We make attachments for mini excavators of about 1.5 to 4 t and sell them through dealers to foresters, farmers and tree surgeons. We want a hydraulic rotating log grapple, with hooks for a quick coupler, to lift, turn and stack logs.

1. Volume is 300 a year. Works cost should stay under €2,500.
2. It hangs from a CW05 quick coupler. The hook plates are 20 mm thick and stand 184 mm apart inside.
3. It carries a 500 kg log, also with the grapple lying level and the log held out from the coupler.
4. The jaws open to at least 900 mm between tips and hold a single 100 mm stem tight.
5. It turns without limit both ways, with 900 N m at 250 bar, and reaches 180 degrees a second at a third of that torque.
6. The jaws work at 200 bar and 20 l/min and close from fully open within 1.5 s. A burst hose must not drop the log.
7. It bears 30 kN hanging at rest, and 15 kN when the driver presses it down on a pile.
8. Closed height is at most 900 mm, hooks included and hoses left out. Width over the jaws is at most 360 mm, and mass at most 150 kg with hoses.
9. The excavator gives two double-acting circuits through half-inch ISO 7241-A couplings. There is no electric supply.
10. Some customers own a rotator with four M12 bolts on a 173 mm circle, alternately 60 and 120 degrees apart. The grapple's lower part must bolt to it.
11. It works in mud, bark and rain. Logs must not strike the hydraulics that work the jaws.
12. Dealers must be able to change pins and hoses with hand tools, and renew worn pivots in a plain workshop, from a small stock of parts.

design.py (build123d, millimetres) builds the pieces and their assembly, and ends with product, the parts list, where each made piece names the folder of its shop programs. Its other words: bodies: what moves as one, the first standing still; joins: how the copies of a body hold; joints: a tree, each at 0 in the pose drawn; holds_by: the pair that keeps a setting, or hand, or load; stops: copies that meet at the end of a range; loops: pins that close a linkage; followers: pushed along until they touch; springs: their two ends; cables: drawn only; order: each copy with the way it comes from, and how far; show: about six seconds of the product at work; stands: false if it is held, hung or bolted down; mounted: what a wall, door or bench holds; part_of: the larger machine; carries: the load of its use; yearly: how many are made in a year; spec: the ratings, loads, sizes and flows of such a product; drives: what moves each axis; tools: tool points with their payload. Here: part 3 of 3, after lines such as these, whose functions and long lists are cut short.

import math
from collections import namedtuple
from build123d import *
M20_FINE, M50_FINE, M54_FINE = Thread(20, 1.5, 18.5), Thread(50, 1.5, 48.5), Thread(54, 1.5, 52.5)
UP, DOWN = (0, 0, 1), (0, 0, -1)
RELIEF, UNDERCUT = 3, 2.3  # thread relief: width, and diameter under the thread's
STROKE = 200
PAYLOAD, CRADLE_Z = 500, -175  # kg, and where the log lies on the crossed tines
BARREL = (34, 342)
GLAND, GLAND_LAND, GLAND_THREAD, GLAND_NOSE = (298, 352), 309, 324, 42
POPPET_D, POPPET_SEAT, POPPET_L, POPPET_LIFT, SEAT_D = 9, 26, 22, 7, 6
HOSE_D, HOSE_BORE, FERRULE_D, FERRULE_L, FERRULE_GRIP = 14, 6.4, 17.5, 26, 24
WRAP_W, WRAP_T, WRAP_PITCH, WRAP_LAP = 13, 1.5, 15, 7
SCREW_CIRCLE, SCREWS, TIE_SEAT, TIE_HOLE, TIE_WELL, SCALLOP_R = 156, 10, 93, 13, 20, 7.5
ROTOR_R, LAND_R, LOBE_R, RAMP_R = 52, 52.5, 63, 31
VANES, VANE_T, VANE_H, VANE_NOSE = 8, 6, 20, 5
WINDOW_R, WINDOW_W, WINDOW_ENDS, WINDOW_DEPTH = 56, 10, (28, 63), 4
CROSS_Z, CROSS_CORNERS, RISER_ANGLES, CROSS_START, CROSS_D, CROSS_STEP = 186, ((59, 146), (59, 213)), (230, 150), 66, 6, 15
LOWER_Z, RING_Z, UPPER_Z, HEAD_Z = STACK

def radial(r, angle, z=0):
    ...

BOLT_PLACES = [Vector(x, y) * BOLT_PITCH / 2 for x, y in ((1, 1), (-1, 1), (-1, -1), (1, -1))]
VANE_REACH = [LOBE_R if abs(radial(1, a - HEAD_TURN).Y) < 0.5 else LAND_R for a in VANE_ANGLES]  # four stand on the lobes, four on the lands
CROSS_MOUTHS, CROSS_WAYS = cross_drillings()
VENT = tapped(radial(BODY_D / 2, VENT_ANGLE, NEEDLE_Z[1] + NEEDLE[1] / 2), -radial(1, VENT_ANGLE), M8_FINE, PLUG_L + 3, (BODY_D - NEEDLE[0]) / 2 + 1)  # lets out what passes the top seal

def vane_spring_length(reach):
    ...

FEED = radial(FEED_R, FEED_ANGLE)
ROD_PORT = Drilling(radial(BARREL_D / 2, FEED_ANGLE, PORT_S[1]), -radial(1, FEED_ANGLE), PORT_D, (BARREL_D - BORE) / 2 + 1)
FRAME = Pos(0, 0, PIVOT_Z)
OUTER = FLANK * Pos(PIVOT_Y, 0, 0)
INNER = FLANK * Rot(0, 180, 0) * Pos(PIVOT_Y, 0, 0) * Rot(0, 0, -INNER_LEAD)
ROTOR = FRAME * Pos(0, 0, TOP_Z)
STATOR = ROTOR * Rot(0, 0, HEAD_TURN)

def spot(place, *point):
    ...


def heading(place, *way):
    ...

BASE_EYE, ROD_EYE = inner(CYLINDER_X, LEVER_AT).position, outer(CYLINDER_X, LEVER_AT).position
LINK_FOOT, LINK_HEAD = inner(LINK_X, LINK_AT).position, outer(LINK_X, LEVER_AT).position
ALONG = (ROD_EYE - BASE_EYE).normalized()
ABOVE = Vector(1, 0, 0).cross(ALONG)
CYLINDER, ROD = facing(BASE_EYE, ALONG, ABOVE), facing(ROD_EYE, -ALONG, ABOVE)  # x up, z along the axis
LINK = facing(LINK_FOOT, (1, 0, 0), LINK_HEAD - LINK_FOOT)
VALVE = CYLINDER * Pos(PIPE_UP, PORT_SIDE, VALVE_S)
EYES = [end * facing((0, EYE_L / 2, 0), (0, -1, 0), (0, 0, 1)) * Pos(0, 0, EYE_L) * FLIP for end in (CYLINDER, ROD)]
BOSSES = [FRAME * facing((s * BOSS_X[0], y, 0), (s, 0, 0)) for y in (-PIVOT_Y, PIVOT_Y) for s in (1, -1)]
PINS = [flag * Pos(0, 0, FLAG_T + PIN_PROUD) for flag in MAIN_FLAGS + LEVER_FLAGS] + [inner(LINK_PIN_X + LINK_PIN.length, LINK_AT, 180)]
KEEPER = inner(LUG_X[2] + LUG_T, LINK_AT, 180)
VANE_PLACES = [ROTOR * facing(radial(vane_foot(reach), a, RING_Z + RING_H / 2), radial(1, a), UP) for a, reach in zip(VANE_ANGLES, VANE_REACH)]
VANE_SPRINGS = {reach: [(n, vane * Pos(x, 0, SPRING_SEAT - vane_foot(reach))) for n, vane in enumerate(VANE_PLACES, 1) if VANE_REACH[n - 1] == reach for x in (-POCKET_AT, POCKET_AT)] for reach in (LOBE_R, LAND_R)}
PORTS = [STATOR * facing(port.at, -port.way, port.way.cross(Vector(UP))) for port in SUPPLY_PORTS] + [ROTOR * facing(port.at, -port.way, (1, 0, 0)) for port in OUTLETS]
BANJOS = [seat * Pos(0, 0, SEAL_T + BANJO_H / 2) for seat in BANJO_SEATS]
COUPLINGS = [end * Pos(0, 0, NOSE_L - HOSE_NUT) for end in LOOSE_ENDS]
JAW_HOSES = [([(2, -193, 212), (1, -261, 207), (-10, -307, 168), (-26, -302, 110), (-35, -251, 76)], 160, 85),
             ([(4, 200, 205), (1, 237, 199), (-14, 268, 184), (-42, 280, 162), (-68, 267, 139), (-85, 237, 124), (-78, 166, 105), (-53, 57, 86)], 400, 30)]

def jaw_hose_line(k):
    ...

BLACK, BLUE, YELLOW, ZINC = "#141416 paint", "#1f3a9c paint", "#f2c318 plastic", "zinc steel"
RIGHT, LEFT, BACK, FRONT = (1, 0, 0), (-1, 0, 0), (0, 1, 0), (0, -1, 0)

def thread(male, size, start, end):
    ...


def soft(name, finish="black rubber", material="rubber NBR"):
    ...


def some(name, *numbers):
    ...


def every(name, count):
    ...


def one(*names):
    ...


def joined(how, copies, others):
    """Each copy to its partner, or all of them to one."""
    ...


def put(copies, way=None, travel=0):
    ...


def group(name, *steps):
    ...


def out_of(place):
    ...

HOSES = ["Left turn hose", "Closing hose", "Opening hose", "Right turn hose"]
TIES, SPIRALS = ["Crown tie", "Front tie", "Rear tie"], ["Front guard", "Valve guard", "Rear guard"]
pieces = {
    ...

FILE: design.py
    **{f"{colour} dust {kind}": soft(f"{colour.lower()} dust {kind} ISO 7241-A 12.5", f"{shade} plastic", "TPE") for colour, shade in (("Blue", "#1f8fdc"), ("Red", "#e0282a")) for kind in ("cap", "plug")},
}
pieces["Barrel"]["threads"] = [thread(False, M54_FINE, GLAND_THREAD, BARREL[1])]
pieces["Gland"]["threads"] = [thread(True, M54_FINE, GLAND_THREAD, BARREL[1] - RELIEF)]

PIN_NAMES = every("Inner pin", 2) + every("Outer pin", 2) + one("Base pin", "Rod pin")
FLAG_NAMES = every("Main flag", 4) + every("Lever flag", 2)
COUPLING_NAMES = ["Male coupling-1", "Female coupling-1", "Male coupling-2", "Female coupling-2"]
ADAPTER_NAMES = ["Restrictor-1", *every("Port adapter", 2), "Restrictor-2", *every("Long adapter", 2)]
SPRING_NAMES = {f"{name}-{k}": (n, place, vane_spring_length(reach)) for name, reach in (("Vane spring", LOBE_R), ("Land vane spring", LAND_R)) for k, (n, place) in enumerate(VANE_SPRINGS[reach], 1)}
COVER_NAMES = one("Blue dust cap", "Red dust plug", "Red dust cap", "Blue dust plug")


def pin_sets(*numbers):
    return [name for n in numbers for name in (PIN_NAMES[n - 1], FLAG_NAMES[n - 1], f"Flag washer-{n}", f"Flag screw-{n}", f"Grease nipple-{n}", f"Nipple cap-{n}")] + [f"Pivot shim-{n}" for n in numbers if n <= 4]


def pin_steps(n):
    """A lever pin's flag passes the tine with its tail turned outward."""
    way = out_of(PINS[n - 1])
    swung = {"turn": {"at": list(PINS[n - 1].position), "axis": LEFT if n == 5 else RIGHT, "angle": 140}} if n > 4 else {}
    return [group(f"pin {n}", put(PIN_NAMES[n - 1]), put(FLAG_NAMES[n - 1], way, 20)), {**put(f"@pin {n}", way, 220), **swung},
            *[put(f"{name}-{n}", way, 25) for name in ("Flag washer", "Flag screw", "Grease nipple", "Nipple cap")]]


def bush_steps(name, first, place):
    return [put(f"{name}-{first}", -out_of(place), 25), put(f"{name}-{first + 1}", out_of(place), 25)]


bodies = {
    "head": [],
    "frame": [*one("Rotor shaft", "Thrust ring", "Thrust bearing washer", "Lift bearing washer", "Output flange", "Tab washer", "Shaft nut", "Top plate", "Apron", "Belly plate", "Rating plate"),
              *every("Oil plug", 4), *SPRING_NAMES, *every("Clamp screw", 2), *every("Flange bolt", 4), *every("Flange washer", 8), *every("Flange nut", 4), *every("Frame side", 2),
              *every("Shoulder arch", 2), *one("Front guard", "Rear guard"), *every("Pivot boss", 4), *every("Main bush", 8), *some("Port washer", 5, 6), *every("Long adapter", 2), *some("Hose end", 5, 6)],
    "inner jaw": [*one("Inner tube", "Inner tip", "Lever lug", "Double lug", "Link lug", "Pin keeper", "Flag pad", "Nut ring", "Link pin", "Spring pin", "Pin nut"),
                  *every("Inner tine", 2), *every("Wear plate", 2), *every("Pivot ear", 2), *pin_sets(1, 2, 5), "Grease nipple-7"],
    "outer jaw": [*one("Outer tube", "Outer tip"), *every("Outer tine", 2), *some("Wear plate", 3, 4), *some("Lever lug", 2, 3, 4), *some("Pivot ear", 3, 4), *every("Tine spacer", 2),
                  "Flag pad-2", "Nut ring-2", "Pin nut-2", *pin_sets(3, 4, 6)],
    "link": ["Timing link-1", *every("Link boss", 2), *every("Eye bush", 4)],
    "barrel": [*one("Cylinder eye", "Nipple guard", "Cylinder base", "Barrel", "Port boss", "Valve saddle", "Feed pipe", "Port cap", "Gland", "Gland O-ring", "Back-up ring", "Rod seal", "Rod wiper"),
               *one("Valve block", "Holding valve", "Saddle O-ring", "Pipe coupling", "Transfer pipe", "Pipe banjo", "Valve guard"), *every("Valve screw", 2),
               *some("Eye bush", 5, 6), "Grease nipple-8", *every("Hose banjo", 2), *every("Banjo washer", 6), *every("Banjo bolt", 3), "Port washer-7"],
    "rod": [*one("Piston rod", "Rod O-ring", "Piston", "Piston seal", "Piston nut"), *every("Guide ring", 2), "Cylinder eye-2", "Nipple guard-2", *some("Eye bush", 7, 8), "Grease nipple-9"],
    "poppet": one("Holding valve poppet"),
    **{f"vane {n}": [f"Vane-{n}"] for n in range(1, VANES + 1)},
}

# MAG welds. A jig holds each weldment's plates on dummy pins and spacers; the 450 HB plates are warmed, to 175 C at most. The saddle is stitched, so that the bore stays round. The banjo is silver brazed by torch.
# Thread locker goes on the head, tie, clamp, flag and valve screws, on the gallery valves and on the gland. Tie screws are grade 10.9 at 100 N m; clamp screws take 15 N m.
joins = [
    *joined("weld", [*every("Hook cheek", 2), "Head rib-1"], "Head plate-1"), *joined("weld", every("Hook cheek", 2), "Head rib-1"),
    *joined("weld", ["Top plate-1", "Belly plate-1", "Apron-1", *every("Shoulder arch", 2), *some("Pivot boss", 1, 3)], "Frame side-1"),
    *joined("weld", ["Top plate-1", "Belly plate-1", "Apron-1", *every("Shoulder arch", 2), *some("Pivot boss", 2, 4)], "Frame side-2"),
    *joined("weld", [*every("Shoulder arch", 2), "Apron-1"], "Top plate-1"),
    *joined("weld", [*every("Inner tine", 2), *one("Lever lug", "Double lug", "Link lug"), *every("Pivot ear", 2)], "Inner tube-1"),
    *joined("weld", [*every("Outer tine", 2), *some("Lever lug", 2, 3, 4), *some("Pivot ear", 3, 4)], "Outer tube-1"),
    *joined("weld", every("Inner tine", 2), "Inner tip-1"), *joined("weld", every("Outer tine", 2), "Outer tip-1"),
    *joined("weld", every("Wear plate", 4), every("Inner tine", 2) + every("Outer tine", 2)), *joined("weld", every("Tine spacer", 2), every("Outer tine", 2)),
    *joined("weld", [*every("Flag pad", 2), *every("Nut ring", 2), "Pin keeper-1"], ["Double lug-1", *some("Lever lug", 4, 1, 2), "Link lug-1"]),
    *joined("weld", FLAG_NAMES, PIN_NAMES), *joined("weld", every("Link boss", 2), "Timing link-1"),
    *joined("weld", every("Nipple guard", 2) + one("Cylinder base", "Piston rod"), every("Cylinder eye", 2) * 2), *joined("weld", one("Cylinder base", "Port boss", "Valve saddle", "Port cap"), "Barrel-1"),
    *joined("weld", one("Valve saddle", "Port cap"), "Feed pipe-1"), ["Pipe banjo-1", "Transfer pipe-1", "solder"], ["Pipe coupling-1", "Transfer pipe-1", "crimp"],  # a cutting ring bites the pipe
    *joined("press", every("Main bush", 8), some("Pivot boss", 1, 1, 2, 2, 3, 3, 4, 4)),
    *joined("press", every("Eye bush", 8), some("Link boss", 1, 1, 2, 2) + some("Cylinder eye", 1, 1, 2, 2)),
    # Dowels, wipers and the spring pin are sold oversize and drawn at their holes' sizes
    *joined("press", ["Upper needle bearing-1", *every("Head dowel", 2)], "Upper housing-1"),
    *joined("press", [*one("Lower needle bearing", "Thrust bearing", "Shaft wiper"), *every("Ring dowel", 2)], "Lower housing-1"),
    ["Rod wiper-1", "Gland-1", "press"], ["Spring pin-1", "Pin keeper-1", "press"],
    *joined("press", every("Nipple cap", 6), every("Grease nipple", 6)), *joined("press", COVER_NAMES, COUPLING_NAMES),
    *joined("crimp", some("Hose end", 1, 2, 3, 4, 7, 8, 9, 10), one(*HOSES) * 2),
    *joined("tie", one(*TIES, *SPIRALS), one(HOSES[1], HOSES[1], HOSES[2]) + ["Hose end-5", "Hose banjo-1", "Hose end-6"]),  # a guard grips its hose as well
    ["Output flange-1", "Rotor shaft-1", "clamp"], ["Rating plate-1", "Frame side-1", "glue"],
]

order = [
    put("Top plate-1"), put(every("Shoulder arch", 2), DOWN, 30), put("Frame side-1", RIGHT, 40), put("Belly plate-1", LEFT, 40), put("Frame side-2", LEFT, 40), put("Apron-1", UP, 100),
    put(some("Pivot boss", 1, 3), LEFT, 40), put(some("Pivot boss", 2, 4), RIGHT, 40),
    *[step for k, place in enumerate(BOSSES) for step in bush_steps("Main bush", 2 * k + 1, place)], put("Rating plate-1", RIGHT, 20),

    group("rotator", put("Lower housing-1"), put("Shaft seal-1", DOWN, 20), put("Lower needle bearing-1", UP, 60),
          put(one("Thrust bearing", "Thrust bearing washer"), UP, 40), put("Thrust ring-1", UP, 20), put("Housing O-ring-1", UP, 20), put(every("Ring dowel", 2), UP, 20),
          group("rotor", put("Rotor shaft-1"), put(some("Oil plug", 1, 2), DOWN, 20), put(some("Oil plug", 3, 4), UP, 20)),
          put("@rotor", UP, 200), put("Cam ring-1", UP, 110),
          # The ring goes on first. Each vane, pinched on its springs, then slides endwise into its slot, and the ring keeps it there.
          *[step for n, place in enumerate(VANE_PLACES, 1) for step in (
              group(f"vane {n}", put(f"Vane-{n}"), put([name for name, spring in SPRING_NAMES.items() if spring[0] == n], -out_of(place), 30)), put(f"@vane {n}", UP, 110))],
          group("upper housing", put("Upper housing-1"), *[put(f"Housing plug-{n}", heading(STATOR, -hole.way), 20) for n, hole in enumerate(CROSS_MOUTHS, 1)],
                put("Vent plug-1", heading(STATOR, -VENT.way), 20), put(every("Gallery valve", 2), DOWN, 20), *[put(f"Swivel seal-{n}", DOWN, 40) for n in (3, 2, 1)],
                put("Upper needle bearing-1", UP, 40), put("Housing O-ring-2", DOWN, 20), put("Top O-ring-1", UP, 20), put(every("Head dowel", 2), UP, 20)),
          put("@upper housing", UP, 70), put(every("Tie screw", SCREWS), DOWN, 130), put(one("Lift bearing", "Lift bearing washer"), DOWN, 90), put("Shaft wiper-1", DOWN, 90),
          put("Output flange-1", DOWN, 90), put("Tab washer-1", DOWN, 30), put("Shaft nut-1", DOWN, 30), put(every("Clamp screw", 2), BACK, 50),
          *[step for n, (port, name) in enumerate(zip(PORTS, ADAPTER_NAMES), 1) for step in (put(f"Port washer-{n}", out_of(port), 60), put(name, out_of(port), 60))]),
    put("@rotator", UP, 60), *[put(f"{name}-{n}", at.normalized(), 60) for n, at in enumerate(BOLT_PLACES, 1) for name in ("Flange washer", "Flange nut")],
    *[{"put": [copy], "path": [[0, 0, -108], [-at.X / 2, 0, 0], [0, 4 * at.Y, 0]]} for n, at in enumerate(BOLT_PLACES, 1) for copy in (f"Flange washer-{n + 4}", f"Flange bolt-{n}")],

    group("inner jaw", put("Inner tube-1"), put("Double lug-1", RIGHT, 150), put("Flag pad-1", RIGHT, 30), put("Lever lug-1", LEFT, 100), put("Nut ring-1", LEFT, 30),
          put("Link lug-1", RIGHT, 100), put("Pin keeper-1", RIGHT, 30), put("Pivot ear-1", RIGHT, 90), put("Pivot ear-2", LEFT, 90),
          put("Inner tine-1", RIGHT, 40), put("Wear plate-1", LEFT, 30), put("Inner tip-1", LEFT, 30), put("Inner tine-2", LEFT, 40), put("Wear plate-2", RIGHT, 30)),
    put("@inner jaw", (0, -1, -1), 250), put(some("Pivot shim", 1, 2), UP, 120), *pin_steps(1), *pin_steps(2),
    group("outer jaw", put("Outer tube-1"), put("Lever lug-3", RIGHT, 170), put("Lever lug-2", LEFT, 120), put("Nut ring-2", LEFT, 30), put("Lever lug-4", RIGHT, 120),
          put("Flag pad-2", RIGHT, 30), put("Pivot ear-3", RIGHT, 110), put("Pivot ear-4", LEFT, 110), put("Outer tine-1", RIGHT, 40), put("Tine spacer-1", UP, 110),
          put("Outer tip-1", LEFT, 30), put("Outer tine-2", LEFT, 40), put("Tine spacer-2", UP, 110), put("Wear plate-3", RIGHT, 30), put("Wear plate-4", LEFT, 30)),
    {**put("@outer jaw", BACK, 300), "turn": {"at": list(OUTER.position), "axis": RIGHT, "angle": 110}}, put(some("Pivot shim", 3, 4), UP, 120), *pin_steps(3), *pin_steps(4),
    group("link", put("Timing link-1"), put(every("Link boss", 2), RIGHT, 40), *bush_steps("Eye bush", 1, LINK), *bush_steps("Eye bush", 3, LINK)),
    put("@link", heading(LINK, 1, 0, 0), 600), put("Link pin-1", RIGHT, 170), put("Spring pin-1", heading(KEEPER, 0, 1, 0), 60), put("Grease nipple-7", RIGHT, 80),

    group("cylinder", put("Barrel-1"), put("Cylinder base-1", -ALONG, 30), put("Port boss-1", ABOVE, 40),
          group("feed", put("Feed pipe-1"), put("Valve saddle-1", -ALONG, 20), put("Port cap-1", ALONG, 20)), put("@feed", heading(CYLINDER, FEED.normalized()), 30),
          put("Cylinder eye-1", -ALONG, 30), put("Nipple guard-1", ABOVE, 30),
          *bush_steps("Eye bush", 5, EYES[0]), put("Grease nipple-8", ABOVE, 30),
          group("rod", put("Piston rod-1"), put("Cylinder eye-2", ALONG, 30), put("Nipple guard-2", ABOVE, 30), *bush_steps("Eye bush", 7, EYES[1]), put("Grease nipple-9", ABOVE, 30),
                group("gland", put("Gland-1"), put("Rod seal-1", ALONG, 30), put("Rod wiper-1", ALONG, 20), {"put": one("Back-up ring"), "in_place": "opened"}, put("Gland O-ring-1", -ALONG, 30)),
                put("@gland", -ALONG, 130), put("Rod O-ring-1", -ALONG, 50),
                group("piston", put("Piston-1"), put("Piston seal-1", -ALONG, 30), {"put": every("Guide ring", 2), "in_place": "opened"}),
                put("@piston", -ALONG, 70), put("Piston nut-1", -ALONG, 30)),
          put("@rod", ALONG, 120), put("Banjo washer-1", ABOVE, 20),
          group("valve", put("Valve block-1"), put(one("Holding valve", "Holding valve poppet"), ALONG, 80), put("Saddle O-ring-1", -ABOVE, 20), put("Port washer-7", -ALONG, 20), put("Pipe coupling-1", -ALONG, 30),
                group("pipe", put("Transfer pipe-1"), put("Pipe banjo-1", -ALONG, 20)), put("@pipe", -ALONG, 30)),
          put("@valve", ABOVE, 40), put("Banjo washer-4", ABOVE, 20), put("Banjo bolt-1", ABOVE, 40), put(every("Valve screw", 2), -ABOVE, 60),
          put(some("Banjo washer", 2, 3), LEFT, 30), put(every("Hose banjo", 2), LEFT, 30), put(some("Banjo washer", 5, 6), LEFT, 30), put(some("Banjo bolt", 2, 3), LEFT, 40)),
    {"put": ["@cylinder"], "path": [list(ABOVE * 20), list(ALONG * -700)]}, *pin_steps(5), *pin_steps(6), put(every("Pin nut", 2), LEFT, 30),

    group("head", put("Head plate-1"), put("Head rib-1", UP, 30), put(every("Hook cheek", 2), UP, 60)),
    put("@head", UP, 40), put(every("Head washer", SCREWS), UP, 140), put(every("Head screw", SCREWS), UP, 170),
    *[put(f"Hose end-{n}", out_of(port), 20) for n, port in enumerate(PORTS, 1)], *[{"put": one(name), "in_place": "wound"} for name in SPIRALS + HOSES + TIES],
    *[step for n, (place, coupling, cover) in enumerate(zip(COUPLINGS, COUPLING_NAMES, COVER_NAMES), 7) for step in (
        group(f"hose {n - 6}", put(f"Hose end-{n}"), put(coupling, out_of(place), 20), put(cover, out_of(place), 50)), put(f"@hose {n - 6}", out_of(place), 150))],
]


def jaw_hose(k):
    line, (_, fixed, carried) = jaw_hose_line(k), JAW_HOSES[k]
    runs = [("frame", n / 8 * (fixed - WRAP_W) / line.length) for n in range(9)] + [("barrel", 1 - n / 3 * (carried - WRAP_W) / line.length) for n in (3, 2, 1, 0)]
    return [[body, list(line @ run), list(line % run)] for body, run in runs]


# Oil from the excavator, two double-acting circuits with its port relief valves; no electrics.
#   turn hoses, 250 bar: restrictors, which pass 12 l/min (250 deg/s running light, 180 at a third of the torque), outer ports of the upper housing, cross drillings, the four windows of the vane motor (291 cm3 a turn)
#     With the valve centred, oil leaves the motor only through its end gaps, 3.5 l/min at full torque, or over the port reliefs. Like all such rotators it has no brake.
#   closing hose, 200 bar, 20 l/min: upper swivel groove, shaft, front jaw hose, holding valve, base of the barrel. The valve keeps the grip, and yields to an overload at 260 bar.
#   opening hose, 200 bar, 20 l/min: lower swivel groove, shaft, rear jaw hose, the valve's pilot, saddle, feed pipe, rod side
# The jaw hoses, of the supply hoses' kind, are 390 and 565 long between their ferrules and bend freely all the way, guards too: over the stroke to R51 at the least, where they bear R45.
cables = [
    *[{"d": FERRULE_D - 0.5, "finish": YELLOW, "through": jaw_hose(k)} for k in (0, 1)],
]

product = {
    "name": "Rotating log grapple",
    "yearly": 300,
    "pieces": pieces,
    "bodies": bodies,
    "joins": joins,
    "joints": [
        {"name": "rotator", "type": "hinge", "on": "head", "moves": "frame", "at": list(spot(ROTOR, 0, 0, RING_Z)), "axis": UP},
        {"name": "outer jaw", "type": "hinge", "on": "frame", "moves": "outer jaw", "at": list(OUTER.position), "axis": RIGHT},
        {"name": "inner jaw", "type": "hinge", "on": "frame", "moves": "inner jaw", "at": list(INNER.position), "axis": LEFT},
        {"name": "link", "type": "hinge", "on": "inner jaw", "moves": "link", "at": list(LINK_FOOT), "axis": RIGHT},
        {"name": "barrel", "type": "hinge", "on": "inner jaw", "moves": "barrel", "at": list(BASE_EYE), "axis": RIGHT},
        {"name": "cylinder", "type": "slide", "on": "barrel", "moves": "rod", "at": list(spot(CYLINDER, 0, 0, GLAND_LAND)), "axis": list(ALONG), "range": [-STROKE, 0]},
        {"name": "holding valve", "type": "slide", "on": "barrel", "moves": "poppet", "at": list(spot(VALVE, 0, 0, POPPET_SEAT + POPPET_L / 2)), "axis": list(ALONG), "range": [0, POPPET_LIFT], "holds_by": "load"},
        *[{"name": f"vane {n}", "type": "slide", "on": "frame", "moves": f"vane {n}", "at": list(place.position), "axis": list(out_of(place)), "range": [LAND_R - reach - 0.5, LOBE_R - reach + 0.5]}
          for n, (place, reach) in enumerate(zip(VANE_PLACES, VANE_REACH), 1)],
    ],
    "loops": [{"between": ["rod", "outer jaw"], "at": list(ROD_EYE), "axis": RIGHT}, {"between": ["link", "outer jaw"], "at": list(LINK_HEAD), "axis": RIGHT}],
    "stops": [{"joint": "cylinder", "at": 0, "between": ["Piston-1", "Gland-1"]}, {"joint": "cylinder", "at": -STROKE, "between": ["Piston rod-1", "Cylinder base-1"]},
              *[{"joint": "holding valve", "at": at, "between": one("Holding valve poppet", "Holding valve")} for at in (0, POPPET_LIFT)]],
    "followers": [{"joint": f"vane {n}", "between": [f"Vane-{n}", "Cam ring-1"], "toward": 1} for n in range(1, VANES + 1)],
    "springs": [{"copy": name, "from": ["frame", list(place.position)], "to": [f"vane {n}", list(spot(place, 0, 0, length))]} for name, (n, place, length) in SPRING_NAMES.items()],
    "drives": [
        {"joint": "rotator", "by": ["Cam ring-1", "Rotor shaft-1"], "rated": 900, "peak": 1000, "speed": 180},
        {"joint": "cylinder", "by": ["Barrel-1", "Piston-1"], "rated": 39000, "peak": 39000, "speed": 170, "brake": True},  # closing; it opens with 25 kN, and the valve holds against opening only
    ],
    "tools": [{"on": copy, "at": list(spot(FRAME, 0, 0, CRADLE_Z)), "payload_kg": PAYLOAD / 2} for copy in one("Inner tine", "Outer tine")],  # one log, which the two jaws share
    "cables": cables,
    "order": order,
    "show": [{"move": {"holding valve": POPPET_LIFT, "cylinder": -STROKE}, "seconds": 1.5}, {"move": {"rotator": 90}, "seconds": 1}, {"move": {"cylinder": -50}, "seconds": 1.2},
             {"move": {"holding valve": 0, "rotator": 360}, "seconds": 1.8}, {"move": {"cylinder": 0}, "seconds": 0.8}],
    "stands": False,
    "mounted": every("Hook cheek", 2),
    "part_of": "mini excavator",
    "carries": [{"on": every("Inner tine", 2) + every("Outer tine", 2), "newtons": 10 * PAYLOAD}],
    "spec": {
        "grams": 96000 + 20000,
        "work": [{"drive": "cylinder", "by": "fluid", "out": "outer jaw", "travel": 100, "rated": 39000}],
        "loads": [{"in": "Barrel-1", "bar": 260}, {"in": "Cam ring-1", "bar": 250}, {"joint": "rotator", "newton_metres": 900}, {"on": "Top plate-1", "newtons": 30000, "way": DOWN},
                  *[{"on": side, "newtons": 15000 / 2, "way": UP} for side in every("Frame side", 2)],  # pressed into a pile
                  {"on": "Output flange-1", "newtons": 10 * PAYLOAD, "way": BACK, "at": list(spot(FRAME, 0, 0, CRADLE_Z))}],  # the log held out with the head level
        "flows": [{"of": "hydraulic oil", "bar": bar, "in": list(start), "out": list(end), "bore": 4} for bar, start, end in (
            *[(250, PORTS[k].position, spot(STATOR, radial(WINDOW_R, a, UPPER_Z + 2))) for k, a in zip((3, 0), RISER_ANGLES)],
            *[(200, PORTS[k].position, PORTS[k + 3].position) for k in (1, 2)])]
        + [{"of": "hydraulic oil", "bar": 200, "in": list(BANJOS[1].position), "out": list(BANJOS[0].position), "open": {"holding valve": POPPET_LIFT}, "shut": {"holding valve": 0}},
           {"of": "hydraulic oil", "bar": 200, "in": list(BANJOS[2].position), "out": list(spot(CYLINDER, ROD_PORT.at + ROD_PORT.way * 3))}],
    },
}
